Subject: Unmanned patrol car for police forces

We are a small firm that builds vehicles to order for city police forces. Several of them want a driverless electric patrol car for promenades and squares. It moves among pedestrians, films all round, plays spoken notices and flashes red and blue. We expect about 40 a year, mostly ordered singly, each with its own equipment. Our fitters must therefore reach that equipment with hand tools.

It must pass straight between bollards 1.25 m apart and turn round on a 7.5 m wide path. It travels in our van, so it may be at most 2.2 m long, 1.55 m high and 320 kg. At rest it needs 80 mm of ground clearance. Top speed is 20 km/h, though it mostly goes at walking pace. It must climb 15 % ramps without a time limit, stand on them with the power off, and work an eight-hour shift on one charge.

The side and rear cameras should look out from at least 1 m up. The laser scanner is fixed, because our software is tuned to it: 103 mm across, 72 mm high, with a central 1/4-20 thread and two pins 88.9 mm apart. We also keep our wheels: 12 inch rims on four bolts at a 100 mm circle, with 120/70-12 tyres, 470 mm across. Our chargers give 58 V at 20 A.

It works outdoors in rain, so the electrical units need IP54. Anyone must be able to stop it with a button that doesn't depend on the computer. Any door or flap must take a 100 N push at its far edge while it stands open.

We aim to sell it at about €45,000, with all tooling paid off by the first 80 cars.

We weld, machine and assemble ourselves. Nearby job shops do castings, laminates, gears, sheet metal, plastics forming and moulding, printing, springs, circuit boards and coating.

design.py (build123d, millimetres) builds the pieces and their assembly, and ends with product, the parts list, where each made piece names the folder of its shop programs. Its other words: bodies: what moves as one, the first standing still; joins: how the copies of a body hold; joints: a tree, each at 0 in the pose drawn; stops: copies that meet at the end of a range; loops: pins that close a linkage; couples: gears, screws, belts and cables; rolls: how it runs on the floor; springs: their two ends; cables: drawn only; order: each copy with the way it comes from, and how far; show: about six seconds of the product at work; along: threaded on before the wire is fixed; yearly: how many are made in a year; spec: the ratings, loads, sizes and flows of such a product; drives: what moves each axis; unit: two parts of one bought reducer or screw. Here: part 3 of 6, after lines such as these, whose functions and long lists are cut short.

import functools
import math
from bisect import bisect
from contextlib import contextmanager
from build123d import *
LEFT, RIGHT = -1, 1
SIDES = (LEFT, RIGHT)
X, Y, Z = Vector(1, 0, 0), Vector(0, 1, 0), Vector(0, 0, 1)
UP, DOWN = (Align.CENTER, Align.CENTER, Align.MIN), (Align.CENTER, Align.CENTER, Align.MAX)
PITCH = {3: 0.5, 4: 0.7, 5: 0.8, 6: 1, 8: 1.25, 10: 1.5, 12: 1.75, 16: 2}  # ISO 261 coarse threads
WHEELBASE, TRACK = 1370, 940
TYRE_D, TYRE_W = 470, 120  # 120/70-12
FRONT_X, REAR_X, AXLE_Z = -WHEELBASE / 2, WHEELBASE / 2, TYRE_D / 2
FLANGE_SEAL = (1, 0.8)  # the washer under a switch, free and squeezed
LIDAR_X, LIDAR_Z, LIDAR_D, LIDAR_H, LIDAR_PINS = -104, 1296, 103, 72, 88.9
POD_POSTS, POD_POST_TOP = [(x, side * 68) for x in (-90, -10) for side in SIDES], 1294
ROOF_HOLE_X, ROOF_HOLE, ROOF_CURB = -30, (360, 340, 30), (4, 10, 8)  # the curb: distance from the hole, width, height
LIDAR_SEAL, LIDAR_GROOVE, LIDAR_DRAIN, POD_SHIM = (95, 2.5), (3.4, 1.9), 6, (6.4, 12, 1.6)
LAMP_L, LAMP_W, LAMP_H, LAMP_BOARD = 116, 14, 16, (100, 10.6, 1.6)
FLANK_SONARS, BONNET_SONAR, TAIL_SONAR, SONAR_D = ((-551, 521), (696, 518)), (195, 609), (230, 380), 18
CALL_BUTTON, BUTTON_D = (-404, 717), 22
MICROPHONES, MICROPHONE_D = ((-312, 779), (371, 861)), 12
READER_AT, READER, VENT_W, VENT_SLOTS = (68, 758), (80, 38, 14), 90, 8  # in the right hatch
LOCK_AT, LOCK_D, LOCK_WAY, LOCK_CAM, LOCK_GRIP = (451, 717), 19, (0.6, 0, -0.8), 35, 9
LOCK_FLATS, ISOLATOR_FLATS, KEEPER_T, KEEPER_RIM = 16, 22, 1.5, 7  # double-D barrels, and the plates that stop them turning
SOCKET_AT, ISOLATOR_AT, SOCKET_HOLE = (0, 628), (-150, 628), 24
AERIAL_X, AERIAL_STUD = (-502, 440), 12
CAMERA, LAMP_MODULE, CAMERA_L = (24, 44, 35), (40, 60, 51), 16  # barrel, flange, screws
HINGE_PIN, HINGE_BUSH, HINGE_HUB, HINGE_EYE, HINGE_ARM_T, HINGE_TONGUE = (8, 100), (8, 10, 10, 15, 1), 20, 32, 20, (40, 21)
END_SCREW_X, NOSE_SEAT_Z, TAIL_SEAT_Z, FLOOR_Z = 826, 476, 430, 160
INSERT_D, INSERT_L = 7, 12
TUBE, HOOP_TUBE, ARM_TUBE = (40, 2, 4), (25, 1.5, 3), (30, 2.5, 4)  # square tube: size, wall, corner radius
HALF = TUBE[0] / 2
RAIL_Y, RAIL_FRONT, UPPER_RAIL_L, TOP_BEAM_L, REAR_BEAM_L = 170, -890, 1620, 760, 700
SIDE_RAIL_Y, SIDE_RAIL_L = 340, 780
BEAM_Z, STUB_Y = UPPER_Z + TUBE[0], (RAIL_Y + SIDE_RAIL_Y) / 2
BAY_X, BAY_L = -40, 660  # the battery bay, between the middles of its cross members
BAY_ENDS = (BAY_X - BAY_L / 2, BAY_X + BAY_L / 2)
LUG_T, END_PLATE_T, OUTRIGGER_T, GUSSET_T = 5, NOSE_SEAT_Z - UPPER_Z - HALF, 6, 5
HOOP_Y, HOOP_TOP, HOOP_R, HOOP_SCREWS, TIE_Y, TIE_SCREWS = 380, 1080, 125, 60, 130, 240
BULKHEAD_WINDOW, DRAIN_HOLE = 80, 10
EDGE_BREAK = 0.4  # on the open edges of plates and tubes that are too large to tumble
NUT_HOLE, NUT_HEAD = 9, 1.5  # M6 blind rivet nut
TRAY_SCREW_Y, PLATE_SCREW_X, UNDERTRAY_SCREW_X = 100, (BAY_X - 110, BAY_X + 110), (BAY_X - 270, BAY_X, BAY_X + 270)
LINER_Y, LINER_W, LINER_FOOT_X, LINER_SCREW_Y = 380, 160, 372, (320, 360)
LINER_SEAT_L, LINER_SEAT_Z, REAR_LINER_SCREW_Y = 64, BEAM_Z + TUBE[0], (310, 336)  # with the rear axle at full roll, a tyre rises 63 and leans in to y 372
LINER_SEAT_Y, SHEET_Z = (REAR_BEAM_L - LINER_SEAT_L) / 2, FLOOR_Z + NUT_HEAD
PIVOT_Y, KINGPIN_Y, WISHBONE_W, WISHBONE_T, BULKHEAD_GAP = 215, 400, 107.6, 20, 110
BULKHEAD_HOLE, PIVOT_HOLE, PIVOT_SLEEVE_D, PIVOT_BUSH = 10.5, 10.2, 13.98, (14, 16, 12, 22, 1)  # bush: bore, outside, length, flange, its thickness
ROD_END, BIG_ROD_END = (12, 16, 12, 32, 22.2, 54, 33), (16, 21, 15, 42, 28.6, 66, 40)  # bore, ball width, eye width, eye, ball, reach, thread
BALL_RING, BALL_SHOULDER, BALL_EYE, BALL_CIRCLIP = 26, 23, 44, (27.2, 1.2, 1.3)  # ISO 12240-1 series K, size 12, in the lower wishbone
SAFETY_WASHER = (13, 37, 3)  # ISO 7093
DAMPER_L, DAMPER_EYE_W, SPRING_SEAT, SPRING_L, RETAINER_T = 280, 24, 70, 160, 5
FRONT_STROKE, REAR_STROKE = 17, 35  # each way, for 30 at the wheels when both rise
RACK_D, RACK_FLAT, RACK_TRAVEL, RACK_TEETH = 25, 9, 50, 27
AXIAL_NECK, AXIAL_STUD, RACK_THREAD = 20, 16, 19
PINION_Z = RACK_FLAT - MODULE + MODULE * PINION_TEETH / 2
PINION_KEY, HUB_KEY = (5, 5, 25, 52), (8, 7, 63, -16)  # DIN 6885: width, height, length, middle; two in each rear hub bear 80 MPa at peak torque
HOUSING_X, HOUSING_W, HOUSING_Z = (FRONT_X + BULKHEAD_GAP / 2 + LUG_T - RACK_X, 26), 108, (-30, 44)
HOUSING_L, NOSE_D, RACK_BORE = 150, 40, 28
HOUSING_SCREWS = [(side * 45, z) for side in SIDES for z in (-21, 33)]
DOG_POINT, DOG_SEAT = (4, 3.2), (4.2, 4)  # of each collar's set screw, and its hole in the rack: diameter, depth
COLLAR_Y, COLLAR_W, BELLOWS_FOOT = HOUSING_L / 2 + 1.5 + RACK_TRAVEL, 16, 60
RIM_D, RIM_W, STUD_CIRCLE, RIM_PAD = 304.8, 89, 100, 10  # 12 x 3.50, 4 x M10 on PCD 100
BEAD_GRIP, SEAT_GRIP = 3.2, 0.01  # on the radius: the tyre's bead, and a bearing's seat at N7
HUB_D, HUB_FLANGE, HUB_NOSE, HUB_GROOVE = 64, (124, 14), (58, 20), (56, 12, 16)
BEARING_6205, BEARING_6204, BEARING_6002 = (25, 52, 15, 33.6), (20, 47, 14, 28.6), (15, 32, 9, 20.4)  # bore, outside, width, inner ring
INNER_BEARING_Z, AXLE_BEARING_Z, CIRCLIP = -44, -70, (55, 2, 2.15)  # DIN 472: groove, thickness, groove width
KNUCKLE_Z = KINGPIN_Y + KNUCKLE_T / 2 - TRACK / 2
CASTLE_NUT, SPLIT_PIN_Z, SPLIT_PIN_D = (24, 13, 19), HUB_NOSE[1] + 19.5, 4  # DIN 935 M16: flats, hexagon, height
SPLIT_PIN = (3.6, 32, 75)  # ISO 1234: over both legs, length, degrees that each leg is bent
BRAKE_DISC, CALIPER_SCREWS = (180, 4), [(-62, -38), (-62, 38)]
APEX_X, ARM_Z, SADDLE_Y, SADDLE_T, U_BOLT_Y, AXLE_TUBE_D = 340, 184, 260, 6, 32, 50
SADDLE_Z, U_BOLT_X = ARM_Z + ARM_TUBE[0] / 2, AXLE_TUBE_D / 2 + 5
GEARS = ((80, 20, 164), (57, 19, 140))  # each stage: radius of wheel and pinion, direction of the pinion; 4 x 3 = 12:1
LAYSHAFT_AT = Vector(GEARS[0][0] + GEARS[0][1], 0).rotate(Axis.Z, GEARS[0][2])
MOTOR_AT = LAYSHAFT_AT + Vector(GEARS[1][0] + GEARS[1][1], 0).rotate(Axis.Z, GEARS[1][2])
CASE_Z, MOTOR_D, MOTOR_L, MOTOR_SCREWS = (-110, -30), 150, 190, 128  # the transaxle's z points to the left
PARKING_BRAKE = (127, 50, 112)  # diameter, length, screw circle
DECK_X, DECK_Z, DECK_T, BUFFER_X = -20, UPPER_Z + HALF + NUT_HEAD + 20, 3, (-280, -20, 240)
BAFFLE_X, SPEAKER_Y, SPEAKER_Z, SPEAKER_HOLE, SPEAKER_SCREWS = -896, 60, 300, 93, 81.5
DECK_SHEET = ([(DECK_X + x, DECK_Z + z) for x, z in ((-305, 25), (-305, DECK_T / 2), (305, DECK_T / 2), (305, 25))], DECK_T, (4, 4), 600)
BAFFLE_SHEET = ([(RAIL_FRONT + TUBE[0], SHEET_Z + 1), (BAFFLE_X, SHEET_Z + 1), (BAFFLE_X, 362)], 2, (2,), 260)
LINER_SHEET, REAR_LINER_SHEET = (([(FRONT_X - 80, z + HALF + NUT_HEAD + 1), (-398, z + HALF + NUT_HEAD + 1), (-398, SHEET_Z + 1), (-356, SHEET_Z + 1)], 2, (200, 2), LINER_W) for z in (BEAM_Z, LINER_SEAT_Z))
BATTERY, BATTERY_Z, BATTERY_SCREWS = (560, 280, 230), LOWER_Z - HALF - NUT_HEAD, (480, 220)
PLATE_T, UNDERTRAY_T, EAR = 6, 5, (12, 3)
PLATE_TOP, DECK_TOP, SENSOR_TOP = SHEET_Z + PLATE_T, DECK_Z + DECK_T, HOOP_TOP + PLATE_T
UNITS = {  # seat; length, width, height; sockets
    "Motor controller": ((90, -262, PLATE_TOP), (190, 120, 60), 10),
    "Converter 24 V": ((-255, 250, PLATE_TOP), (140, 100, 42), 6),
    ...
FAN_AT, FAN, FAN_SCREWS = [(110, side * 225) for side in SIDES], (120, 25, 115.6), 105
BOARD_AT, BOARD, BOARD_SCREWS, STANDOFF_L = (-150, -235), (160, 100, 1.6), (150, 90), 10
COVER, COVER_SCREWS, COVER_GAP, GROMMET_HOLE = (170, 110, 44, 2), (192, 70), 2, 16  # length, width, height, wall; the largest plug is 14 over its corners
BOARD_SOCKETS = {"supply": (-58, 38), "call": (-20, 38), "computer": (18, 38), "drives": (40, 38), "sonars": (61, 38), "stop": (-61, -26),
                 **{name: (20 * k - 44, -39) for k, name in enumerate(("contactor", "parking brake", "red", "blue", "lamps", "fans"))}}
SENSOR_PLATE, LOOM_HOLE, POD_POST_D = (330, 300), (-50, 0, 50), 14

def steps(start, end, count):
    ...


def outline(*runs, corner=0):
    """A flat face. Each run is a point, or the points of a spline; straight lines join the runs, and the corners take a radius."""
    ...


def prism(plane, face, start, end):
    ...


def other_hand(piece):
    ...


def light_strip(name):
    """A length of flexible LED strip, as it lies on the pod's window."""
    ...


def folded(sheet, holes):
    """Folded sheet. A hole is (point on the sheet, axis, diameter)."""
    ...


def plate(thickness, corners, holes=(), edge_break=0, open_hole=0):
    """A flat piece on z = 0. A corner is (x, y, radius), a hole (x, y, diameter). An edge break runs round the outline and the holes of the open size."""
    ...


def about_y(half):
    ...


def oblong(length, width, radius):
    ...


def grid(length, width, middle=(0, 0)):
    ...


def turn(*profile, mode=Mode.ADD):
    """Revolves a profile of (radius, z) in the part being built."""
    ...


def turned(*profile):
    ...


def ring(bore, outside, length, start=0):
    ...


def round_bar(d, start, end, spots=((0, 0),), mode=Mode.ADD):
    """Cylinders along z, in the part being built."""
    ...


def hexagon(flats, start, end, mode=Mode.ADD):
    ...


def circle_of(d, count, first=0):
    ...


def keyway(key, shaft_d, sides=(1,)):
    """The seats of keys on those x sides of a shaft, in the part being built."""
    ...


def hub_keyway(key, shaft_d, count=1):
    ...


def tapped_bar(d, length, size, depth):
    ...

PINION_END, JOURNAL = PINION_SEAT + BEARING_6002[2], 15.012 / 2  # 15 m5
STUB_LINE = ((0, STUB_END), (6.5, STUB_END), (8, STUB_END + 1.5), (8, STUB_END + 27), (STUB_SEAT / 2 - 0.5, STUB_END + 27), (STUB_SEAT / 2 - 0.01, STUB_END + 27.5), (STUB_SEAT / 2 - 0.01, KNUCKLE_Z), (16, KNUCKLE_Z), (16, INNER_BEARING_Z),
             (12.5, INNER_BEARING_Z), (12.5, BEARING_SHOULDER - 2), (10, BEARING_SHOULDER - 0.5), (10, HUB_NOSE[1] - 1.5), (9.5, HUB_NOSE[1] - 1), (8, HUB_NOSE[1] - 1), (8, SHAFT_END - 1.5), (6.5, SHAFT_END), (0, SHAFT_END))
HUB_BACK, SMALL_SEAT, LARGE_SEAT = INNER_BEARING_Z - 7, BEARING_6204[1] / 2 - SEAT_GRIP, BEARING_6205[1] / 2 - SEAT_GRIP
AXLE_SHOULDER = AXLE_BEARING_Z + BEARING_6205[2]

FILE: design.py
# ================================================================ trays and plates
def unit_screws(name):
    (x, y, _), (length, width, _), _ = UNITS[name]
    return grid(length + EAR[0], width - 20 if width >= 100 else 0, (x, y))


def units_on(level, side=0):
    return [name for name, ((_, y, z), _, _) in UNITS.items() if z == level and side * y >= 0]


def screws_on(level, side=0):
    return [spot for name in units_on(level, side) for spot in unit_screws(name)]


def plate_screws(side):
    return [(x, side * STUB_Y) for x in BAY_ENDS] + [(x, side * SIDE_RAIL_Y) for x in PLATE_SCREW_X]


TRAY_SCREWS = grid(BAY_L, 2 * TRAY_SCREW_Y, (BAY_X, 0))
BAFFLE_SCREWS = [(RAIL_FRONT + HALF, side * TRAY_SCREW_Y) for side in SIDES]
UNDERTRAY_SCREWS = [(x, side * SIDE_RAIL_Y) for x in UNDERTRAY_SCREW_X for side in SIDES]
BUFFERS = [(x, side * RAIL_Y) for x in BUFFER_X for side in SIDES]
FAN_HOLES = [spot for middle in FAN_AT for spot in grid(FAN_SCREWS, FAN_SCREWS, middle)]
COVER_HOLES = grid(*COVER_SCREWS, BOARD_AT)
DECK_NUTS = FAN_HOLES + COVER_HOLES + screws_on(DECK_TOP)
SPEAKER_HOLES = [spot for side in SIDES for spot in grid(SPEAKER_SCREWS, SPEAKER_SCREWS, (side * SPEAKER_Y, SPEAKER_Z))]
LINER_SCREWS, REAR_LINER_SCREWS = ([(FRONT_X, y, z + HALF) for y in row] + [(-LINER_FOOT_X, SIDE_RAIL_Y, FLOOR_Z)] for row, z in ((LINER_SCREW_Y, BEAM_Z), (REAR_LINER_SCREW_Y, LINER_SEAT_Z)))
SENSOR_SCREWS = grid(TIE_SCREWS, 2 * TIE_Y, (ROOF_HOLE_X, 0))
CLINCH_HOLE, STANDOFF_HOLE = 5.4, 4.2


def side_plate(side):
    corners = [(BAY_X + x, side * y, 8) for x, y, _ in about_y([(BAY_L / 2 + HALF, RAIL_Y + HALF + 5, 0), (BAY_L / 2 + HALF, STUB_Y + 12, 0), (220, SIDE_RAIL_Y + 14, 0)])]
    return plate(PLATE_T, corners, [(*spot, 7.5) for spot in plate_screws(side)] + [(*spot, 4) for spot in screws_on(PLATE_TOP, side)], EDGE_BREAK)


def make_power_plate():
    return side_plate(LEFT)


def make_supply_plate():
    return side_plate(RIGHT)


def make_undertray():
    """It carries the battery, which is lowered out of the car on it."""
    rows = ((UNDERTRAY_SCREWS + TRAY_SCREWS, 7.5), (grid(*BATTERY_SCREWS, (BAY_X, 0)), 9), (grid(560, 510, (BAY_X, 0)), DRAIN_HOLE))
    return plate(UNDERTRAY_T, oblong(BAY_L + TUBE[0], 2 * (SIDE_RAIL_Y + HALF), 15), [(x - BAY_X, y, d) for spots, d in rows for x, y in spots], EDGE_BREAK, DRAIN_HOLE)


def make_deck():
    rows = ((BUFFERS, 7), (FAN_AT, FAN[2]), (DECK_NUTS, CLINCH_HOLE), (grid(*BOARD_SCREWS, BOARD_AT), STANDOFF_HOLE))
    return folded(DECK_SHEET, [((x, y, DECK_Z), Z, d) for spots, d in rows for x, y in spots])


def make_speaker_baffle():
    upright = [((BAFFLE_X, side * SPEAKER_Y, SPEAKER_Z), X, SPEAKER_HOLE) for side in SIDES] + [((BAFFLE_X, y, z), X, CLINCH_HOLE) for y, z in SPEAKER_HOLES]
    return folded(BAFFLE_SHEET, upright + [((x, y, SHEET_Z), Z, 7) for x, y in BAFFLE_SCREWS])


def arch_liner(side, sheet=LINER_SHEET, screws=LINER_SCREWS):
    """It is drawn for that side's front wheel, over the front axle but centred on y = 0; a rear liner is turned round from there to the other side."""
    return folded(sheet, [((x, side * (y - LINER_Y), z), Z, 7.5) for x, y, z in screws])


def make_left_arch_liner():
    return arch_liner(LEFT)


def make_right_arch_liner():
    return arch_liner(RIGHT)


def make_left_rear_liner():
    return arch_liner(RIGHT, REAR_LINER_SHEET, REAR_LINER_SCREWS)


def make_right_rear_liner():
    return arch_liner(LEFT, REAR_LINER_SHEET, REAR_LINER_SCREWS)


def make_sensor_plate():
    corners = [(ROOF_HOLE_X + x, y, radius) for x, y, radius in oblong(*SENSOR_PLATE, 25)]
    return plate(PLATE_T, corners, [LOOM_HOLE] + [(*spot, d) for spots, d in ((SENSOR_SCREWS, 6), (POD_POSTS, 6.6), (screws_on(SENSOR_TOP), 4)) for spot in spots])


POD_POST_THREAD = 12


def make_pod_post():
    return tapped_bar(POD_POST_D, POD_POST_TOP - SENSOR_TOP - POD_SHIM[2], 6, POD_POST_THREAD)


def make_control_board():
    return plate(BOARD[2], oblong(*BOARD[:2], 0), [(*spot, 3.2) for spot in grid(*BOARD_SCREWS)])


def make_board_cover():
    """Its ears stand on the deck, and its rim squeezes the gasket; over each socket is a hole that its plug passes."""
    length, width, height, wall = COVER
    with BuildPart() as part:
        with BuildSketch(Plane.XY.offset(COVER_GAP)):
            RectangleRounded(length, width, 5)
        extrude(amount=height - COVER_GAP)
        chamfer(part.edges().group_by(Axis.Z)[-1], 1)
        with BuildSketch(Plane.XY.offset(COVER_GAP)):
            RectangleRounded(length + 8, width + 8, 9)
            with GridLocations(0, COVER_SCREWS[1], 1, 2):
                SlotCenterToCenter(COVER_SCREWS[0], 12)
        extrude(amount=3)
        round_bar(10, 0, COVER_GAP, grid(*COVER_SCREWS))
        with BuildSketch():
            RectangleRounded(length - 2 * wall, width - 2 * wall, 5 - wall)
        extrude(amount=height - wall, mode=Mode.SUBTRACT)
        round_bar(4.8, 0, height, grid(*COVER_SCREWS), Mode.SUBTRACT)
        round_bar(GROMMET_HOLE, 0, height, BOARD_SOCKETS.values(), Mode.SUBTRACT)
    return part.part


def make_cover_gasket():
    """3 thick before the cover squeezes it."""
    length, width, _, wall = COVER
    with BuildPart() as part:
        with BuildSketch():
            RectangleRounded(length + 8, width + 8, 9)
            RectangleRounded(length - 2 * wall, width - 2 * wall, 5 - wall, mode=Mode.SUBTRACT)
        extrude(amount=3)
    return part.part


def make_red_lamp_board():
    return plate(LAMP_BOARD[2], oblong(*LAMP_BOARD[:2], 0))


def make_blue_lamp_board():
    return make_red_lamp_board()


# ================================================================ bought: standard parts
CAP_HEADS = {3: (5.5, 2.5), 4: (7, 3), 6: (10, 5), 8: (13, 6), 10: (16, 8), 12: (18, 10), 16: (24, 14)}  # ISO 4762: head, key
BUTTON_HEADS = {4: (7.6, 2.2, 2.5), 6: (10.5, 3.3, 4), 6.35: (11.1, 3.3, 4), 8: (14, 4.4, 5)}  # ISO 7380: head, height, key
LOCK_NUTS = {6: (10, 5.2, 7), 8: (13, 6.8, 9.2), 10: (16, 8.4, 11.4), 12: (18, 10.8, 14.4), 16: (24, 14.8, 19.6)}  # ISO 7040: flats, hexagon, height
PANEL_NUTS = {"Button nut": (22, 1, 26), "Socket nut": (SOCKET_HOLE, 1.5, 29), "Aerial nut": (AERIAL_STUD, 1, 17), "Latch nut": (LOCK_D, 1, 22)}  # thread, pitch, flats


def shank(d, length):
    return (d / 2, 0), (d / 2, 0.1 * d - length), (0.4 * d, -length), (0, -length)


def cap_screw(d, length):
    head, key = CAP_HEADS[d]
    with BuildPart() as part:
        turn((0, d), (head / 2 - 0.1 * d, d), (head / 2, 0.9 * d), (head / 2, 0), *shank(d, length))
        hexagon(key, 0.45 * d, d, Mode.SUBTRACT)
    return part.part


def button_screw(d, length):
    head, height, key = BUTTON_HEADS[d]
    with BuildPart() as part:
        turn((0, height), (0.3 * head, height), (0.45 * head, 0.45 * height), (head / 2, 0.15 * height), (head / 2, 0), *shank(d, length))
        hexagon(key, 0.4 * height, height, Mode.SUBTRACT)
    return part.part


def make_tapping_screw():
    with BuildPart() as part:
        turn((0, 2.4), (1.8, 2.4), (2.75, 1.4), (2.75, 0), (1.45, 0), (1.45, -7.2), (0.3, -9.5), (0, -9.5))
        with Locations((0, 0, 2.4)), PolarLocations(0, 2, angular_range=180):
            Box(2.8, 0.6, 2.6, mode=Mode.SUBTRACT)
    return part.part


PIVOT_L, SET_SCREW_L = BULKHEAD_GAP + 2 * LUG_T, 10


def make_pivot_screw():
    return cap_screw(10, 140)


def make_set_screw():
    with BuildPart() as part:
        round_bar(6, DOG_POINT[1] - SET_SCREW_L, 0)
        round_bar(DOG_POINT[0], -SET_SCREW_L, 0)
        hexagon(3, -2.4, 0, Mode.SUBTRACT)
    return part.part


def nut(d, flats, height, collar=0, flange=0):
    with BuildPart() as part:
        hexagon(flats, 0, height)
        if collar:
            round_bar(flats - 0.6, height, collar)
        if flange:
            turn((0, 0), (flange / 2, 0), (flange / 2, 1.5), (0, 5))
        round_bar(d, 0, height + collar, mode=Mode.SUBTRACT)
    return part.part


def lock_nut(d):
    return nut(d, *LOCK_NUTS[d])


def panel_nut(name):
    d, _, flats = PANEL_NUTS[name]
    return nut(d, flats, 3)


def make_rivet_nut():
    return turned((3.6, NUT_HEAD), (6.5, NUT_HEAD), (6.5, 0), (NUT_HOLE / 2, 0), (NUT_HOLE / 2, -14), (3, -14), (3, -7.5), (3.6, -7.5))


def make_clinch_nut():
    return turned((2, 2), (3.95, 2), (3.95, 0), (CLINCH_HOLE / 2, 0), (CLINCH_HOLE / 2, -0.9), (2, -0.9))


def flanged_bush(bore, outside, length, flange, thickness):
    foot = thickness - length
    return turned((bore / 2 + 0.03, thickness), (flange / 2, thickness), (flange / 2, 0), (outside / 2, 0), (outside / 2, foot + 0.8), (outside / 2 - 0.4, foot), (bore / 2 + 0.03, foot))


def inner_ring(bearing):
    return ring(bearing[0], bearing[3], bearing[2])


def outer_ring(bearing):
    """With its balls and seals, which lie a little under its faces."""
    _, outside, width, inner = bearing
    land, seal = 0.43 * outside, inner / 2 + 0.04
    return turned((seal, 0.3), (land, 0.3), (land, 0), (outside / 2, 0), (outside / 2, width), (land, width), (land, width - 0.3), (seal, width - 0.3))


def circlip(sizes, inside, shift, lug, lug_d, eye_d):
    with BuildPart() as part:
        with BuildSketch():
            Circle(sizes[0] / 2)
            with Locations((0, -shift)):
                Circle(inside / 2, mode=Mode.SUBTRACT)
            with Locations(grid(lug[0], 0, (0, -lug[1]))):
                Circle(lug_d / 2)
                Circle(eye_d / 2, mode=Mode.SUBTRACT)
            Rectangle(lug[0] - lug_d + 0.2, sizes[0], align=(Align.CENTER, Align.MAX), mode=Mode.SUBTRACT)
        extrude(amount=sizes[1])
    return part.part


def make_circlip():
    return circlip(CIRCLIP, 47.4, 0.9, (13, 23), 5.6, 2.5)


def make_ball_circlip():
    return circlip(BALL_CIRCLIP, 22.8, 0.6, (8, 10.6), 3.8, 2)


def make_spherical_bearing():
    with BuildPart() as part:
        Cylinder(BALL_RING / 2, ROD_END[2])
        chamfer(part.edges().filter_by(GeomType.CIRCLE), 0.5)
        Sphere(ROD_END[4] / 2 + 0.04, mode=Mode.SUBTRACT)
    return part.part


def make_axial_joint():
    """The socket of a tie rod's inner ball, which is screwed into the end of the rack."""
    with BuildPart() as part:
        round_bar(30, -10, 6)
        hexagon(24, -AXIAL_NECK, -10)
        round_bar(ROD_END[0], -AXIAL_NECK - AXIAL_STUD, -AXIAL_NECK)
        Sphere(ROD_END[4] / 2 + 0.04, mode=Mode.SUBTRACT)
    return part.part


def make_axial_joint_pin():
    with BuildPart() as part:
        Sphere(ROD_END[4] / 2)
        round_bar(ROD_END[0], 0, ROD_END[5])
    return part.part


def make_castle_nut():
    flats, height, crown = CASTLE_NUT
    with BuildPart() as part:
        hexagon(flats, 0, height)
        round_bar(flats - 2, height, crown)
        round_bar(16, 0, crown, mode=Mode.SUBTRACT)
        with Locations((0, 0, height)), PolarLocations(0, 3, 30, 180):
            Box(flats, 4.5, crown, align=UP, mode=Mode.SUBTRACT)
    return part.part


def make_split_pin():
    """As fitted: the eye seats on the shaft, and the legs are bent apart behind the nut's crown."""
    wire, length, bend = SPLIT_PIN
    through = 8 + CASTLE_NUT[0] / 2 - 1
    with BuildPart() as part:
        round_bar(wire, 0, 1)
        with Locations(Plane.YZ), Locations((0, 3.3)):
            Cylinder(3.5, wire + 0.1)
            Cylinder(1.7, wire + 0.1, mode=Mode.SUBTRACT)
        for side in SIDES:
            with BuildSketch() as section:
                Circle(wire / 2)
                split(bisect_by=Plane((side * 0.04, 0, 0), z_dir=X * side))
            with BuildLine(Plane.XZ) as leg:
                Line((0, 0), (0, -through))
                knee = JernArc((0, -through), (0, -1), wire, side * bend)
                Line(knee @ 1, knee @ 1 + (knee % 1) * (length - through - knee.length))
            sweep(section.sketch, path=leg.line)
    return part.part


def parallel_key(key):
    with BuildPart() as part:
        with BuildSketch():
            SlotOverall(key[2], key[0])
        extrude(amount=key[1])
    return part.part


def rod_end(sizes):
    """The bolt lies on z and the stud points to +x."""
    d, _, width, eye, ball, reach, _ = sizes
    with BuildPart() as part:
        Cylinder(eye / 2, width + 0.02)
        with Locations(Plane.YZ.offset(eye / 2 - 2)):
            Cylinder(d / 2, reach - eye / 2 + 2, align=UP)
        Sphere(ball / 2 + 0.04, mode=Mode.SUBTRACT)
    return part.part


def rod_end_ball(sizes):
    with BuildPart() as part:
        Sphere(sizes[4] / 2)
        Box(40, 40, sizes[1], mode=Mode.INTERSECT)
        Cylinder(sizes[0] / 2, 40, mode=Mode.SUBTRACT)
    return part.part


U_BOLT_LEG = AXLE_Z - SADDLE_Z + 16


def make_u_bolt():
    with BuildPart() as part:
        with BuildSketch(), Locations((U_BOLT_X, 0)):
            Circle(5)
        revolve(axis=Axis((0, 0, 0), (0, -1, 0)), revolution_arc=180)
        round_bar(10, -U_BOLT_LEG, 0, grid(2 * U_BOLT_X, 0))
    return part.part


def make_stop_collar():
    with BuildPart() as part:
        round_bar(NOSE_D, 0, COLLAR_W)
        round_bar(RACK_D + 0.04, 0, COLLAR_W, mode=Mode.SUBTRACT)
        with Locations(Plane.YZ), Locations((0, COLLAR_W / 2)):
            Cylinder(3, NOSE_D, align=UP, mode=Mode.SUBTRACT)
    return part.part


BELLOWS_L = COLLAR_Y + COLLAR_W - BELLOWS_FOOT


def make_bellows():
    """The thin band of the clamp on each cuff is left off"""
    cuff = 0.97 * NOSE_D / 2
    inside = [(cuff, 0), (cuff, 7)] + [(NOSE_D / 2 + (1.5 if k % 2 else 7), z) for k, z in enumerate(steps(11, BELLOWS_L - 11, 13))] + [(cuff, BELLOWS_L - 7), (cuff, BELLOWS_L)]
    return turned(*inside, *((r + 2, z) for r, z in inside[::-1]))


def grommet(lead):
    """It opens along one side to go round its lead, and the hole presses it shut; drawn so."""
    neck, wall = GROMMET_HOLE / 2, COVER[3]
    return turned((lead / 2, 2), (neck, 2), (neck + 1.5, 0), (neck, 0), (neck, -wall), (neck + 0.7, -wall), (neck - 0.5, -wall - 2), (lead / 2, -wall - 2))


def make_loom_grommet():
    neck = LOOM_HOLE[2] / 2
    return turned((neck - 4, 3), (neck + 3, 3), (neck + 5, 0), (neck, 0), (neck, -PLATE_T), (neck + 1.5, -PLATE_T), (neck - 1, -PLATE_T - 3), (neck - 4, -PLATE_T - 3))


def make_buffer():
    return turned((0, 14), (3, 14), (3, 20), (12.5, 20), (12.5, 18), (11.5, 10), (12.5, 2), (12.5, 0), *shank(6, 18))


# ================================================================ bought: running gear
def make_tyre():
    bead, heel, crown, wide = RIM_D / 2, RIM_W / 2, TYRE_D / 2, TYRE_W / 2
    outside = [(bead + 14, heel), (bead + 27, wide - 4), (bead + 46, wide), (crown - 17, wide - 5), (crown - 6, wide - 18), (crown - 1.2, 20)]
    inside = [(bead - BEAD_GRIP, heel - 11), (bead + 26, wide - 14), (bead + 48, wide - 7), (crown - 17, wide - 20)]
    over = lambda half, top: [*half, (top, 0), *((r, -z) for r, z in half[::-1])]
    with BuildPart() as part:
        turn((bead - BEAD_GRIP, heel), over(outside, crown), (bead - BEAD_GRIP, -heel), over(inside, crown - 12)[::-1])
        for z, floor in ((-32, 8), (-12, 5), (12, 5), (32, 8)):
            turn((crown - floor, z - 2), (crown + 1, z - 3), (crown + 1, z + 3), (crown - floor, z + 2), mode=Mode.SUBTRACT)
        with PolarLocations(crown - 9, 44), Locations([Location((0, 0, side * (wide - 8)), (0, -side * 42, 0)) for side in SIDES]):
            Box(9, 4, 30, mode=Mode.SUBTRACT)
    return part.part

def make_rim():
    bead, heel = RIM_D / 2, RIM_W / 2
    barrel = [(bead - 5, 29), (bead - 5, heel + 4), (bead + 13, heel + 4), (bead + 13, heel), (bead, heel), (bead, 26), (bead - 12, 16)]
    bore = HUB_NOSE[0] / 2 + 0.05
    with BuildPart() as part:
        turn((bore, 0), (bore, RIM_PAD), (63, RIM_PAD), (70, 15), *barrel, *((r, -z) for r, z in barrel[::-1]), (bead - 17, -19), (bead - 17, 16), (68, 6), (60, 0))
        round_bar(11, 0, RIM_PAD, circle_of(STUD_CIRCLE, 4, 45), Mode.SUBTRACT)
        round_bar(50, 0, 40, circle_of(204, 8), Mode.SUBTRACT)
        with Locations(Plane((110, 0, 8), z_dir=X)):  # the valve looks out through a window
            Cylinder(5, bead - 126, align=UP)
        round_bar(7.7, 8, 36, [(115, 0)])
    return part.part


def make_brake_disc():
    with BuildPart() as part:
        round_bar(BRAKE_DISC[0], 0, BRAKE_DISC[1])
        for d, spots in ((HUB_D + 0.1, [(0, 0)]), (10.5, circle_of(STUD_CIRCLE, 4, 45)), (7, circle_of(152, 12))):
            round_bar(d, 0, BRAKE_DISC[1], spots, Mode.SUBTRACT)
    return part.part


def make_caliper():
    with BuildPart() as part:
        with BuildSketch(Plane.XY.offset(KNUCKLE_Z + 2)), Locations((-88, 0)):
            RectangleRounded(48, 64, 14)
        extrude(amount=-KNUCKLE_Z - 3)
        with BuildSketch(Plane.XY.offset(KNUCKLE_Z)), Locations((CALIPER_SCREWS[0][0] - 2, 0)):
            SlotCenterToCenter(2 * CALIPER_SCREWS[1][1], 24, 90)
        extrude(amount=12)
        round_bar(8, KNUCKLE_Z, KNUCKLE_Z + 14, CALIPER_SCREWS, Mode.SUBTRACT)
        round_bar(BRAKE_DISC[0] + 6, -HUB_FLANGE[1] - BRAKE_DISC[1] - 0.4, 0.4 - HUB_FLANGE[1], mode=Mode.SUBTRACT)
    return part.part


def damper_eye(z):
    with Locations((0, 0, z)):
        Cylinder(15, 12, rotation=(0, 90, 0))
        Sphere(9.54, rotation=(0, 90, 0), mode=Mode.SUBTRACT)


def damper_tube(stroke):
    """It stands on its lower eye, whose bolt lies on x."""
    with BuildPart() as part:
        turn((0, 12), (5.5, 12), (5.5, 24), (16, 34), (16, SPRING_SEAT - 6), (29, SPRING_SEAT - 5), (29, SPRING_SEAT), (19.5, SPRING_SEAT), (19.5, SPRING_SEAT + 6), (16, SPRING_SEAT + 8), (16, 150),
             (5.05, 150), (5.05, 100 + stroke), (13, 100 + stroke), (13, 90 - stroke), (0, 90 - stroke))
        damper_eye(0)
    return part.part


def make_damper_rod():
    seat = SPRING_SEAT + SPRING_L
    shoulder = seat + RETAINER_T
    with BuildPart() as part:
        turn((0, 90), (12.95, 90), (12.95, 100), (5, 100), (5, seat - 30), (11, seat - 30), (14, seat - 6), (19.5, seat - 6), (19.5, seat), (8, seat), (8, shoulder), (14, shoulder),
             (14, shoulder + 3), (5.5, shoulder + 5), (5.5, DAMPER_L - 12), (0, DAMPER_L - 12))
        damper_eye(DAMPER_L)
    return part.part


def make_damper_retainer():
    """The spring's slotted top seat, which goes sideways into the groove of the rod."""
    with BuildPart() as part:
        turn((8, 0), (29, 0), (29, RETAINER_T - 1), (18, RETAINER_T), (8, RETAINER_T))
        Box(30, 16, 2 * RETAINER_T, align=(Align.MIN, Align.CENTER, Align.CENTER), mode=Mode.SUBTRACT)
    return part.part


def make_damper_ball():
    with BuildPart() as part:
        Sphere(9.5)
        Cylinder(6.5, DAMPER_EYE_W)
        Cylinder(5, DAMPER_EYE_W, mode=Mode.SUBTRACT)
    return part.part


GEAR_MOTOR_FLANGE = 8


def make_steering_motor():
    """Worm gearbox, motor and angle sensor; z is the pinion's axis and y points up."""
    face = HOUSING_X[1]
    with BuildPart() as part:
        with BuildSketch(Plane.XY.offset(face)):
            with Locations((0, -8)):
                RectangleRounded(HOUSING_W, 86, 8)
            with Locations([(y, z - PINION_Z) for y, z in HOUSING_SCREWS]):
                Circle(4.5, mode=Mode.SUBTRACT)
        extrude(amount=GEAR_MOTOR_FLANGE)
        round_bar(BEARING_6002[1] - 0.08, PINION_END + 0.1, face)
        round_bar(68, face, face + 66)
        round_bar(40, face + 66, face + 88)
        with Locations(Plane((24, -34, face + 42), z_dir=(0, 1, 0))):
            Cylinder(13, 80, align=UP)
            with Locations((0, 0, 76)):
                Cylinder(38, 125, align=UP)
        round_bar(26, PINION_END, face + 60, mode=Mode.SUBTRACT)
    return part.part


def make_steering_output():
    with BuildPart() as part:
        round_bar(25.9, HOUSING_X[1] + 2, HOUSING_X[1] + 59.9)
        round_bar(14, 0, 100, mode=Mode.SUBTRACT)
        hub_keyway(PINION_KEY, 14)
    return part.part


TUBE_END, CASE_MIDDLE = TRACK / 2 + AXLE_SHOULDER + 7, sum(CASE_Z) / 2


def gear_room(room):
    """The outline of the transaxle's three shafts with that much round their wheels."""
    with BuildSketch(mode=Mode.PRIVATE) as sketch:
        Circle(GEARS[0][0] + room)
        with Locations(LAYSHAFT_AT):
            Circle(GEARS[1][0] + room)
        with Locations(MOTOR_AT):
            Circle(GEARS[1][1] + 14 + room)
        fillet([v for v in vertices() if sum(e.distance_to(v) < 0.01 for e in edges()) == 2 and v.X < 0], 60 - room)
    return sketch.face()


def make_transaxle_case():
    """z runs along the axle to the left, and y points up."""
    outside, inside = gear_room(10), gear_room(4)
    with BuildPart() as part:
        add(prism(Plane.XY, outside, *CASE_Z))
        with BuildSketch(Plane.XY.offset(CASE_Z[1])), Locations(MOTOR_AT):
            RectangleRounded(MOTOR_D + 2, MOTOR_D + 2, 12)
        extrude(amount=-10)
        for side in SIDES:
            at = lambda z: side * (TRACK / 2 + z)
            round_bar(AXLE_TUBE_D, CASE_MIDDLE, side * TUBE_END)
            round_bar(66, at(AXLE_BEARING_Z - 14), side * TUBE_END)
            round_bar(76, CASE_MIDDLE, CASE_MIDDLE + side * 70)
            with BuildSketch(Plane.XY.offset(at(KNUCKLE_Z))):
                add(outline((0, -30), (0, 30), (-74, 54), (-74, -54), corner=10))
                with Locations(CALIPER_SCREWS):
                    Circle(4.25, mode=Mode.SUBTRACT)
            extrude(amount=-side * 8)
            with Locations((0, SADDLE_Z + SADDLE_T - AXLE_Z, side * SADDLE_Y)):
                Box(40, 16, 84, align=(Align.CENTER, Align.MIN, Align.CENTER))
            round_bar(2 * LARGE_SEAT, at(AXLE_BEARING_Z), side * TUBE_END, mode=Mode.SUBTRACT)
            round_bar(CIRCLIP[0], at(AXLE_SHOULDER), at(AXLE_SHOULDER + CIRCLIP[2]), mode=Mode.SUBTRACT)
        round_bar(42, -TUBE_END, TUBE_END, mode=Mode.SUBTRACT)
        add(prism(Plane.XY, inside, CASE_Z[0] + 10, CASE_Z[1] - 10), mode=Mode.SUBTRACT)
        round_bar(20, CASE_Z[0] + 3, CASE_Z[1] - 3, [LAYSHAFT_AT, MOTOR_AT], Mode.SUBTRACT)
        round_bar(30, CASE_MIDDLE, CASE_Z[1], [MOTOR_AT], Mode.SUBTRACT)
        round_bar(80, CASE_Z[1] - 3, CASE_Z[1], [MOTOR_AT], Mode.SUBTRACT)
        round_bar(8, CASE_Z[1] - 10, CASE_Z[1], grid(MOTOR_SCREWS, MOTOR_SCREWS, tuple(MOTOR_AT)), Mode.SUBTRACT)
    return part.part


def make_differential():
    """Crown wheel and cage, about the middle of the case."""
    wheel = GEARS[0][0] - 0.2
    return turned((15.05, -50), (20.95, -50), (20.95, -29.9), (30, -29.9), (30, -22), (wheel - 12, -22), (wheel - 12, -28), (wheel, -28), (wheel, -4), (wheel - 12, -4), (wheel - 12, -12), (40, -12), (40, 20), (30, 29.9), (20.95, 29.9), (20.95, 50),
                  (15.05, 50), (15.05, 14), (28, 14), (28, -14), (15.05, -14))


def make_layshaft():
    pinion, wheel = GEARS[0][1] - 0.2, GEARS[1][0] - 0.2
    return turned((0, -36.9), (9.95, -36.9), (9.95, -29), (pinion, -29), (pinion, -3), (14, -3), (14, 4), (wheel, 4), (wheel, 22), (9.95, 22), (9.95, 36.9), (0, 36.9))


def make_input_pinion():
    pinion = GEARS[1][1] - 0.2
    with BuildPart() as part:
        turn((0, -36.9), (9.95, -36.9), (9.95, 3), (pinion, 3), (pinion, 29.9), (14.95, 29.9), (14.95, 36), (0, 36))
        hexagon(17, 10, 36, Mode.SUBTRACT)
    return part.part


def half_shaft(side):
    """In its wheel's axes, with the side gear at its inner end."""
    inner = 2 - TRACK / 2 - side * CASE_MIDDLE
    with BuildPart() as part:
        turn((0, inner), (18, inner), (27, inner + 8), (27, inner + 11.8), (15, inner + 11.8), (15, AXLE_BEARING_Z), (12.5, AXLE_BEARING_Z), (12.5, AXLE_SHOULDER), (12.49, AXLE_SHOULDER + 1), (12.49, HUB_NOSE[1] - 1), *STUB_LINE[-4:])
        keyway(HUB_KEY, 25, SIDES)
        with Locations((0, 0, SPLIT_PIN_Z)):
            Cylinder(SPLIT_PIN_D / 2, 20, rotation=(90, 0, 0), mode=Mode.SUBTRACT)
    return part.part


def make_motor_stator():
    with BuildPart() as part:
        with BuildSketch():
            RectangleRounded(MOTOR_D + 2, MOTOR_D + 2, 12)
            with Locations(grid(MOTOR_SCREWS, MOTOR_SCREWS)):
                Circle(4.5, mode=Mode.SUBTRACT)
        extrude(amount=10)
        round_bar(79.95, -2.5, 0)
        round_bar(MOTOR_D - 12, 10, MOTOR_L)
        with Locations((0, 0, 10)), PolarLocations(MOTOR_D / 2 - 4, 24):
            Box(8, 4, MOTOR_L - 20, align=UP)
        with Locations((0, MOTOR_D / 2, MOTOR_L / 3)):
            Box(60, 30, 70)  # terminal box
        round_bar(82, 14, MOTOR_L - 14, mode=Mode.SUBTRACT)
        round_bar(20, -3, MOTOR_L, mode=Mode.SUBTRACT)
        round_bar(6, MOTOR_L - 14, MOTOR_L, circle_of(PARKING_BRAKE[2], 3), Mode.SUBTRACT)
    return part.part


def make_motor_rotor():
    with BuildPart() as part:
        round_bar(19.9, -3, MOTOR_L + 2)
        round_bar(28, 14.1, MOTOR_L - 14.1)
        round_bar(80.6, 40, MOTOR_L - 40)
        hexagon(16.95, -28, -3)
        hexagon(16.95, MOTOR_L + 2, MOTOR_L + 22)
        round_bar(8, MOTOR_L + 22, MOTOR_L + PARKING_BRAKE[1] + 12)
    return part.part


def make_parking_brake():
    d, length, circle = PARKING_BRAKE
    with BuildPart() as part:
        turn((22, 0), (d / 2, 0), (d / 2, length), (12, length), (12, 24), (22, 24), (22, 16.2), (50, 16.2), (50, 5.8), (22, 5.8))
        with Locations((0, -d / 2 + 6, length - 14)):
            Box(14, 50, 6, align=(Align.CENTER, Align.MAX, Align.MIN), rotation=(0, 0, -40))  # hand release
        round_bar(6.6, 0, length, circle_of(circle, 3), Mode.SUBTRACT)
        round_bar(4, length - 10, length, grid(56, 0), Mode.SUBTRACT)
    return part.part


def make_brake_rotor():
    with BuildPart() as part:
        round_bar(96, 6, 16)
        round_bar(40, 3, 21)
        hexagon(17, 0, 30, Mode.SUBTRACT)
    return part.part


def make_motor_encoder():
    with BuildPart() as part:
        with BuildSketch():
            SlotCenterToCenter(56, 14)
        extrude(amount=3)
        round_bar(44, 0, 20)
        round_bar(9, 0, 14, mode=Mode.SUBTRACT)
        round_bar(4.5, 0, 3, grid(56, 0), Mode.SUBTRACT)
    return part.part


# ================================================================ bought: electrics
SOCKET_H, POLE, POLE_Z = 8, (22, 24, 30), 110
BATTERY_POLES = {"plus": -120, "minus": -85, "data": 45, "charge": 80, "auxiliary minus": 115}  # y


def sockets(name):
    _, (length, width, _), count = UNITS[name]
    return [((k + 0.5 - count / 2) * (length - 10) / count, 12 - width / 2) for k in range(count)]


def unit(name, finned=False):
    """A sealed unit with an ear at each end and a row of keyed sockets on top."""
    (x, y, _), (length, width, height), _ = UNITS[name]
    with BuildPart() as part:
        with BuildSketch():
            RectangleRounded(length + 2 * EAR[0], width - 4, 4)
        extrude(amount=EAR[1])
        with BuildSketch():
            RectangleRounded(length, width, 2)
        extrude(amount=height)
        if finned:
            with Locations((0, 11, height)), GridLocations(0, 10, 1, int(width - 30) // 10):
                Box(length, 6, 20, mode=Mode.SUBTRACT)
        with Locations([(u, v, height) for u, v in sockets(name)]):
            Box(12, 14, SOCKET_H, align=UP)
        round_bar(4.5, 0, EAR[1], [(u - x, v - y) for u, v in unit_screws(name)], Mode.SUBTRACT)
    return part.part


def make_brake_actuator():
    block, height = unit("Brake actuator"), UNITS["Brake actuator"][1][2]
    with BuildPart() as part:
        add(block)
        round_bar(60, height, height + 70, [(-55, 14)])  # motor
    return part.part


def make_brake_reservoir():
    block, height = unit("Brake reservoir"), UNITS["Brake reservoir"][1][2]
    with BuildPart() as part:
        add(block)
        round_bar(38, height, height + 14, [(0, 11)])  # cap
    return part.part


def make_battery():
    """Its touch-proof elbow plugs are on its rear end, where a hand reaches them from under the car before the tray is lowered."""
    with BuildPart() as part:
        with BuildSketch():
            RectangleRounded(*BATTERY[:2], 10)
        extrude(amount=BATTERY[2])
        with Locations([((BATTERY[0] + POLE[0]) / 2, y, POLE_Z) for y in BATTERY_POLES.values()]):
            Box(*POLE, align=DOWN)
        round_bar(8, 0, 16, grid(*BATTERY_SCREWS), Mode.SUBTRACT)
    return part.part


def make_fan():
    size, depth, bore = FAN
    with BuildPart() as part:
        with BuildSketch():
            RectangleRounded(size, size, 6)
            Circle(bore / 2, mode=Mode.SUBTRACT)
        extrude(amount=depth)
        round_bar(42, 0, depth - 2)
        with PolarLocations(0, 2, 45, 180):
            Box(bore + 4, 5, 3, align=UP)
        with PolarLocations(37, 7), Locations(Location((0, 0, 14), (35, 0, 0))):
            Box(37, 22, 1.5)
        with BuildSketch(Plane.XY.offset(depth)):  # finger guard
            for radius in range(54, 0, -8):
                Circle(radius)
                Circle(radius - 2, mode=Mode.SUBTRACT)
            with PolarLocations(0, 2, 0, 180):
                Rectangle(size, 2)
        extrude(amount=2)
        round_bar(4.3, 0, depth, grid(FAN_SCREWS, FAN_SCREWS), Mode.SUBTRACT)
    return part.part


def make_speaker():
    with BuildPart() as part:
        with BuildSketch():
            RectangleRounded(102, 102, 12)
        extrude(amount=2)
        turn((0, -37), (30, -37), (30, -21), (46, -3), (46, 0), (0, 0))
        turn((0, -9), (10, -14), (42, 2), (0, 2), mode=Mode.SUBTRACT)
        round_bar(4.5, 0, 2, grid(SPEAKER_SCREWS, SPEAKER_SCREWS), Mode.SUBTRACT)
    return part.part


MODULE_BACK = 14


def flanged_module(sizes, *front):
    """A camera or lamp that looks along z from the face of its flange."""
    barrel, flange, screws = sizes
    with BuildPart() as part:
        turn((0, -MODULE_BACK), (4.5, -MODULE_BACK), (4.5, -5), (barrel / 2 + 1, -5), (barrel / 2 + 1, -2), (flange / 2, -2), (flange / 2, 0), (barrel / 2, 0), (barrel / 2, CAMERA_L), *front)
        round_bar(3.2, -2, 0, grid(screws, 0), Mode.SUBTRACT)
    return part.part


def make_camera():
    return flanged_module(CAMERA, (10, CAMERA_L), ((8, CAMERA_L - 3), (4.4, CAMERA_L - 1.2), (0, CAMERA_L - 0.5)))


def make_headlamp_module():
    return flanged_module(LAMP_MODULE, (19, CAMERA_L), (4, CAMERA_L - 12), (0, CAMERA_L - 12))


def make_tail_lamp_module():
    return flanged_module(LAMP_MODULE, ((19, CAMERA_L), (10, CAMERA_L + 2.2), (0, CAMERA_L + 3)))


def make_lidar():
    r = LIDAR_D / 2
    with BuildPart() as part:
        turn((0, 0), (r, 0), (r, 19), (r - 1.5, 20), (r - 1.5, 57), (r, 58), (r, LIDAR_H - 3), (r - 3, LIDAR_H), (0, LIDAR_H))
        round_bar(6.35, 0, 10, mode=Mode.SUBTRACT)  # 1/4-20 UNC
        round_bar(4, 0, 5, [(0, side * LIDAR_PINS / 2) for side in SIDES], Mode.SUBTRACT)
        round_bar(12, -8, 0, [(32, 0)])
    return part.part


def panel_part(d, depth, head, *face):
    """A round fitting whose head lies on a panel at z = 0."""
    return turned((0, -depth), (d / 2, -depth), (d / 2, 0), (head / 2, 0), *face)


SONAR_L, MICROPHONE_L, BUTTON_L, SWITCH_L, AERIAL_L = 20, 12, 24, 40, 16


def make_sonar():
    return panel_part(SONAR_D - 0.1, SONAR_L, 23, (10.5, 1.5), (8, 1.5), (7.6, 0.8), (0, 0.8))


def make_microphone():
    return panel_part(MICROPHONE_D - 0.1, MICROPHONE_L, 16, (7, 1.2), (4, 1.2), (4, 0.4), (0, 0.4))


def make_card_reader():
    length, width, depth = READER
    with BuildPart() as part:
        with BuildSketch():
            RectangleRounded(length, width, 3)
        extrude(amount=3)
        Box(length - 14, width - 14, depth, align=DOWN)
        with Locations((0, 0, 3)):
            Box(length - 16, width - 14, 2, mode=Mode.SUBTRACT)
    return part.part


def make_call_button():
    return panel_part(BUTTON_D - 0.2, BUTTON_L, 27, (12.5, 2), (9.5, 2), (9, 3), (0, 3.5))


def make_stop_button():
    return panel_part(22, SWITCH_L, 29, (14.5, 8), (10, 9), (10, 16), (20, 17), (20, 24), (14, 29), (0, 30))


def make_charge_socket():
    return panel_part(SOCKET_HOLE - 0.2, SWITCH_L, 36, (18, 3), (15, 3), (15, 13), (13, 15), (0, 15))


def barrel_flats(flats):
    """Two flats on what lies behind the panel, in the part being built."""
    with GridLocations(flats + 10, 0, 2, 1):
        Box(10, 30, 2 * SWITCH_L, align=DOWN, mode=Mode.SUBTRACT)


def make_isolator():
    """Its key is out. Its two studs behind the panel are left off"""
    body = panel_part(SOCKET_HOLE - 0.2, SWITCH_L, 36, (18, 3), (12, 6), (0, 6))
    with BuildPart() as part:
        add(body)
        barrel_flats(ISOLATOR_FLATS)
        Box(10, 2.5, 6, align=UP, mode=Mode.SUBTRACT)
    return part.part


def make_aerial():
    return panel_part(AERIAL_STUD - 0.1, AERIAL_L, 46, ((23, 5), (18, 11), (8, 13.6)), (0, 14))


def make_latch_barrel():
    with BuildPart() as part:
        turn((6.55, 0.2 - LOCK_GRIP), (LOCK_D / 2, 0.2 - LOCK_GRIP), (LOCK_D / 2, 0), (11.5, 0), (11.5, 1.5), (10.5, 2.5), (8.05, 2.5), (8.05, 0), (6.55, 0))
        barrel_flats(LOCK_FLATS)
    return part.part


def make_latch_plug():
    with BuildPart() as part:
        turn((0, -LOCK_GRIP), (6.5, -LOCK_GRIP), (6.5, 0.05), (8, 0.05), (8, 2.5), (0, 2.5))
        with Locations((0, 0, -LOCK_GRIP)):
            Box(8, 8, 1.9, align=DOWN)
        with Locations((0, 0, 2.5)):
            Box(2.3, 7.8, 6, mode=Mode.SUBTRACT)
        round_bar(6, -LOCK_GRIP - 2, -LOCK_GRIP + 7, mode=Mode.SUBTRACT)
    return part.part


def make_latch_cam():
    with BuildPart() as part:
        with BuildSketch():
            with Locations((LOCK_CAM / 2 - 4, 0)):
                SlotOverall(LOCK_CAM + 8, 16)
            Rectangle(8.1, 8.1, mode=Mode.SUBTRACT)
        extrude(amount=-2)
        for side in SIDES:  # ramps that draw the hatch onto its seal
            split(bisect_by=Plane((0, side * 3, 0), z_dir=(0, -side * 0.32, -1)))
    return part.part


# ================================================================ bought: sizes of the families above
def make_board_screw():
    return cap_screw(3, 6)


def make_unit_screw():
    return cap_screw(4, 10)


def make_cover_screw():
    return cap_screw(4, 12)


def make_fan_screw():
    return cap_screw(4, 35)


def make_body_screw():
    return cap_screw(6, 16)


def make_pod_screw():
    return cap_screw(6, 8)


def make_brake_screw():
    return cap_screw(6, 60)


def make_hinge_screw():
    d, length = HINGE_PIN
    with BuildPart() as part:
        turn((0, 5.5), (6.5, 5.5), (6.5, 0), (d / 2 - 0.01, 0), (d / 2 - 0.01, -length), (3, -length), (3, -length - 11), (0, -length - 11))
        hexagon(4, 2, 5.5, Mode.SUBTRACT)
    return part.part


def make_hinge_bush():
    return flanged_bush(*HINGE_BUSH)


def make_flange_screw():
    return cap_screw(8, 20)


def make_hoop_screw():
    return cap_screw(8, 25)


def make_stay_screw():
    return cap_screw(6, 25)


def make_caliper_screw():
    return cap_screw(8, 35)


def make_housing_screw():
    return cap_screw(8, 90)


def make_wheel_stud():
    return cap_screw(10, 40)


def make_damper_screw():
    return cap_screw(10, 50)


def make_wishbone_screw():
    return cap_screw(10, 70)


def make_rod_screw():
    return cap_screw(12, 35)


def make_kingpin_screw():
    return cap_screw(12, 70)


def make_joint_screw():
    return cap_screw(12, 55)


def make_apex_screw():
    return cap_screw(16, 55)


def make_buffer_screw():
    return button_screw(6, 8)


def make_cam_screw():
    return button_screw(6, 8)


def make_sheet_screw():
    return button_screw(6, 20)


def make_plate_screw():
    return button_screw(6, 25)


def make_battery_screw():
    return button_screw(8, 16)


def make_post_stud():
    return turned((0, 0), *shank(6, 20))


def make_lock_nut_m6():
    return lock_nut(6)


def make_lock_nut_m8():
    return lock_nut(8)


def make_lock_nut_m10():
    return lock_nut(10)


def make_lock_nut_m12():
    return lock_nut(12)


def make_lock_nut_m16():
    return lock_nut(16)


def make_rod_end_nut():
    return nut(12, 18, 6)


def make_apex_rod_end_nut():
    return nut(16, 24, 8)


def make_axle_washer():
    return ring(17, 30, 3)


def make_pod_shim():
    return ring(*POD_SHIM)


def make_lidar_seal():
    with BuildPart() as part:
        Torus(sum(LIDAR_SEAL) / 2, LIDAR_SEAL[1] / 2)
    return part.part


def make_insert():
    return ring(6, INSERT_D, -INSERT_L)


def make_standoff():
    return ring(3, STANDOFF_HOLE, STANDOFF_L)


def make_bearing_6002_inner():
    return inner_ring(BEARING_6002)


def make_bearing_6002_outer():
    return outer_ring(BEARING_6002)


def make_bearing_6204_inner():
    return inner_ring(BEARING_6204)


def make_bearing_6204_outer():
    return outer_ring(BEARING_6204)


def make_bearing_6205_inner():
    return inner_ring(BEARING_6205)


def make_bearing_6205_outer():
    return outer_ring(BEARING_6205)


def make_wheel_nut():
    return nut(10, 15, 10, flange=21.8)


def make_lidar_screw():
    return button_screw(6.35, 12.7)


def make_pivot_bush():
    return flanged_bush(*PIVOT_BUSH)


def make_rack_bush():
    return flanged_bush(RACK_D, RACK_BORE + 0.06, 21.5, 35, 1.5)


def make_pinion_key():
    return parallel_key(PINION_KEY)


def make_hub_key():
    return parallel_key(HUB_KEY)


def make_deck_buffer():
    return make_buffer()


def make_grommet_3():
    return grommet(3)


def make_grommet_4():
    return grommet(4)


def make_grommet_5():
    return grommet(5)


def make_rod_end():
    return rod_end(ROD_END)


def make_rod_end_ball():
    return rod_end_ball(ROD_END)


def make_spherical_bearing_ball():
    return rod_end_ball(ROD_END)


def make_safety_washer():
    return ring(*SAFETY_WASHER)


def make_apex_rod_end():
    return rod_end(BIG_ROD_END)


def make_apex_rod_end_ball():
    return rod_end_ball(BIG_ROD_END)


def make_front_damper_tube():
    return damper_tube(FRONT_STROKE)


def make_front_damper_rod():
    return make_damper_rod()


def make_front_damper_retainer():
    return make_damper_retainer()


def make_front_damper_ball():
    return make_damper_ball()


def make_rear_damper_tube():
    return damper_tube(REAR_STROKE)


def make_rear_damper_rod():
    return make_damper_rod()


def make_rear_damper_retainer():
    return make_damper_retainer()


def make_rear_damper_ball():
    return make_damper_ball()


def make_brake_caliper():
    return make_caliper()


def make_steering_motor_output():
    return make_steering_output()


def make_left_half_shaft():
    return half_shaft(LEFT)


def make_right_half_shaft():
    return half_shaft(RIGHT)


def make_parking_brake_rotor():
    return make_brake_rotor()


def make_motor_controller():
    return unit("Motor controller", finned=True)


def make_contactor():
    return unit("Contactor")


def make_main_fuse():
    return unit("Main fuse")


def make_branch_fuse():
    return unit("Branch fuse")


def make_converter_24_v():
    return unit("Converter 24 V", finned=True)


def make_converter_12_v():
    return unit("Converter 12 V", finned=True)


def make_computer():
    return unit("Computer", finned=True)


def make_recorder():
    return unit("Recorder")


def make_network_switch():
    return unit("Network switch")


def make_router():
    return unit("Router")


def make_amplifier():
    return unit("Amplifier", finned=True)


def make_fuse_box():
    return unit("Fuse box")


def make_inertial_unit():
    return unit("Inertial unit")


def make_pod_hub():
    return unit("Pod hub")


def make_button_seal():
    return ring(BUTTON_D, BUTTON_D + 7, FLANGE_SEAL[0])


def make_socket_seal():
    return ring(SOCKET_HOLE, SOCKET_HOLE + 8, FLANGE_SEAL[0])


def make_button_nut():
    return panel_nut("Button nut")


def make_socket_nut():
    return panel_nut("Socket nut")


def make_aerial_nut():
    return panel_nut("Aerial nut")


def make_latch_nut():
    return panel_nut("Latch nut")


def make_left_front_strip():
    return light_strip("front")


def make_left_middle_strip():
    return light_strip("middle")


def make_left_rear_strip():
    return light_strip("rear")


def make_left_end_strip():
    return light_strip("end")


def make_right_front_strip():
    return other_hand(light_strip("front"))


def make_right_middle_strip():
    return other_hand(light_strip("middle"))


def make_right_rear_strip():
    return other_hand(light_strip("rear"))


def make_right_end_strip():
    return other_hand(light_strip("end"))


# ================================================================ list of pieces
PIECES = {}
STEEL, ALLOY, SHEET_ALLOY = "mild steel S235", "aluminium 6061-T6", "aluminium 5052-H32"
WHITE, GRAPHITE, SMOKE, BLACK, ZINC = "#f2f4f6 paint", "#2b2f36 paint", "#14181e plastic", "black plastic", "zinc steel"
RED, BLUE = "#d8283c plastic", "#2f55e0 plastic"
HAND = {LEFT: "Left", RIGHT: "Right"}


def handed(*names):
    return [f"{hand} {name}" for name in names for hand in HAND.values()]


def made(material, finish, *names, **more):
    PIECES.update({name: {"folder": name.lower().replace(" ", "_"), "material": material, "finish": finish, **more} for name in names})


def bought(name, sold_as, material, finish, grams, *threads, **more):
    PIECES[name] = {"bought": sold_as, "material": material, "finish": finish, "grams": grams, "threads": list(threads), **more}


def thread(male, d, start, end, spot=(0, 0), pitch=None):
    x, y = tuple(spot)[:2]
    return {"male": male, "d": d, "pitch": pitch or PITCH[d], "from": [x, y, start], "to": [x, y, end]}


made("ABS", WHITE, "Nose", "Tail", "Roof", *handed("hatch", "cladding"), "Charge panel", "Pod housing", "Wheel disc")
made("ABS", "white plastic", "Seam strip")
made("ABS", GRAPHITE, *handed("flank"), "Front lip", "Rear lip", "Console")
made("PC", SMOKE, "Visor", "Rear window", "Pod window", *handed("headlamp lens", "tail lens", "shoulder lens"), "Camera panel")
made("PC", "clear", *handed("camera window"), "Camera glass")
made("PA12", WHITE, "Plinth")
made("PA12", BLACK, *handed("bezel", "front block", "rear block", "hinge bracket", "hatch foot", "hatch pad", "headlamp hood", "tail lamp hood"), "Rear bezel", "Nose block", "Tail block", "Visor hood", "Stereo hood", "Rear hood", "Pod hood", "Disc carrier", "Board cover")
for name, finish in (("Flank sonar holder", GRAPHITE), ("Bonnet sonar holder", WHITE)):
    made("PA12", finish, name, folder="sonar_holder")
made("PC", RED, "Red lamp lens", folder="lamp_lens")
made("PC", BLUE, "Blue lamp lens", folder="lamp_lens")
made("ABS", "#2b2f36 plastic", "Disc bar", "Roof curb")
made("foam", "black rubber", "Pod gasket", "Cover gasket")
made(STEEL, "black paint", "Lower rail", "Side rail", "Cross member", "Rail tie", "Side tie", "Post", "Brace", "Upper rail", "Top beam", "Bulkhead", "Front damper lug", "Rear damper lug", "Apex lug", "End plate", "Outrigger",
     "Hoop", "Hoop foot", "Hoop tie", "Trailing arm", "Apex block", "Rod block", "Gusset", "Saddle", "Saddle lug", "Hinge stay", "Stay plate", "Rear beam", "Liner seat")
made("structural steel S355", ZINC, "Knuckle", "Steering arm")
made("steel C45", ZINC, "Front hub", "Rear hub", "Bearing sleeve", "Ball spacer", "Tie rod", "Lateral rod", "Pivot sleeve")
made("alloy steel 42CrMo4", ZINC, "Stub axle")
made("alloy steel 42CrMo4", "blackened steel", "Rack", "Pinion")
made("spring steel", "#c0281e paint", "Front spring", "Rear spring")
made(ALLOY, "aluminium", "Wishbone", "Lower wishbone", "Rack housing", "Power plate", "Supply plate", "Sensor plate", "Pod post", "Hatch bar", "Hinge arm", "Hinge hub")
made("stainless steel 304", "stainless steel", "Lock keeper", "Isolator keeper")
made(SHEET_ALLOY, "aluminium", "Deck", "Undertray", "Stay shim")
made(SHEET_ALLOY, "black paint", "Speaker baffle", *handed("arch liner", "rear liner"))
made("FR4", "green plastic", "Control board", "Red lamp board", "Blue lamp board")
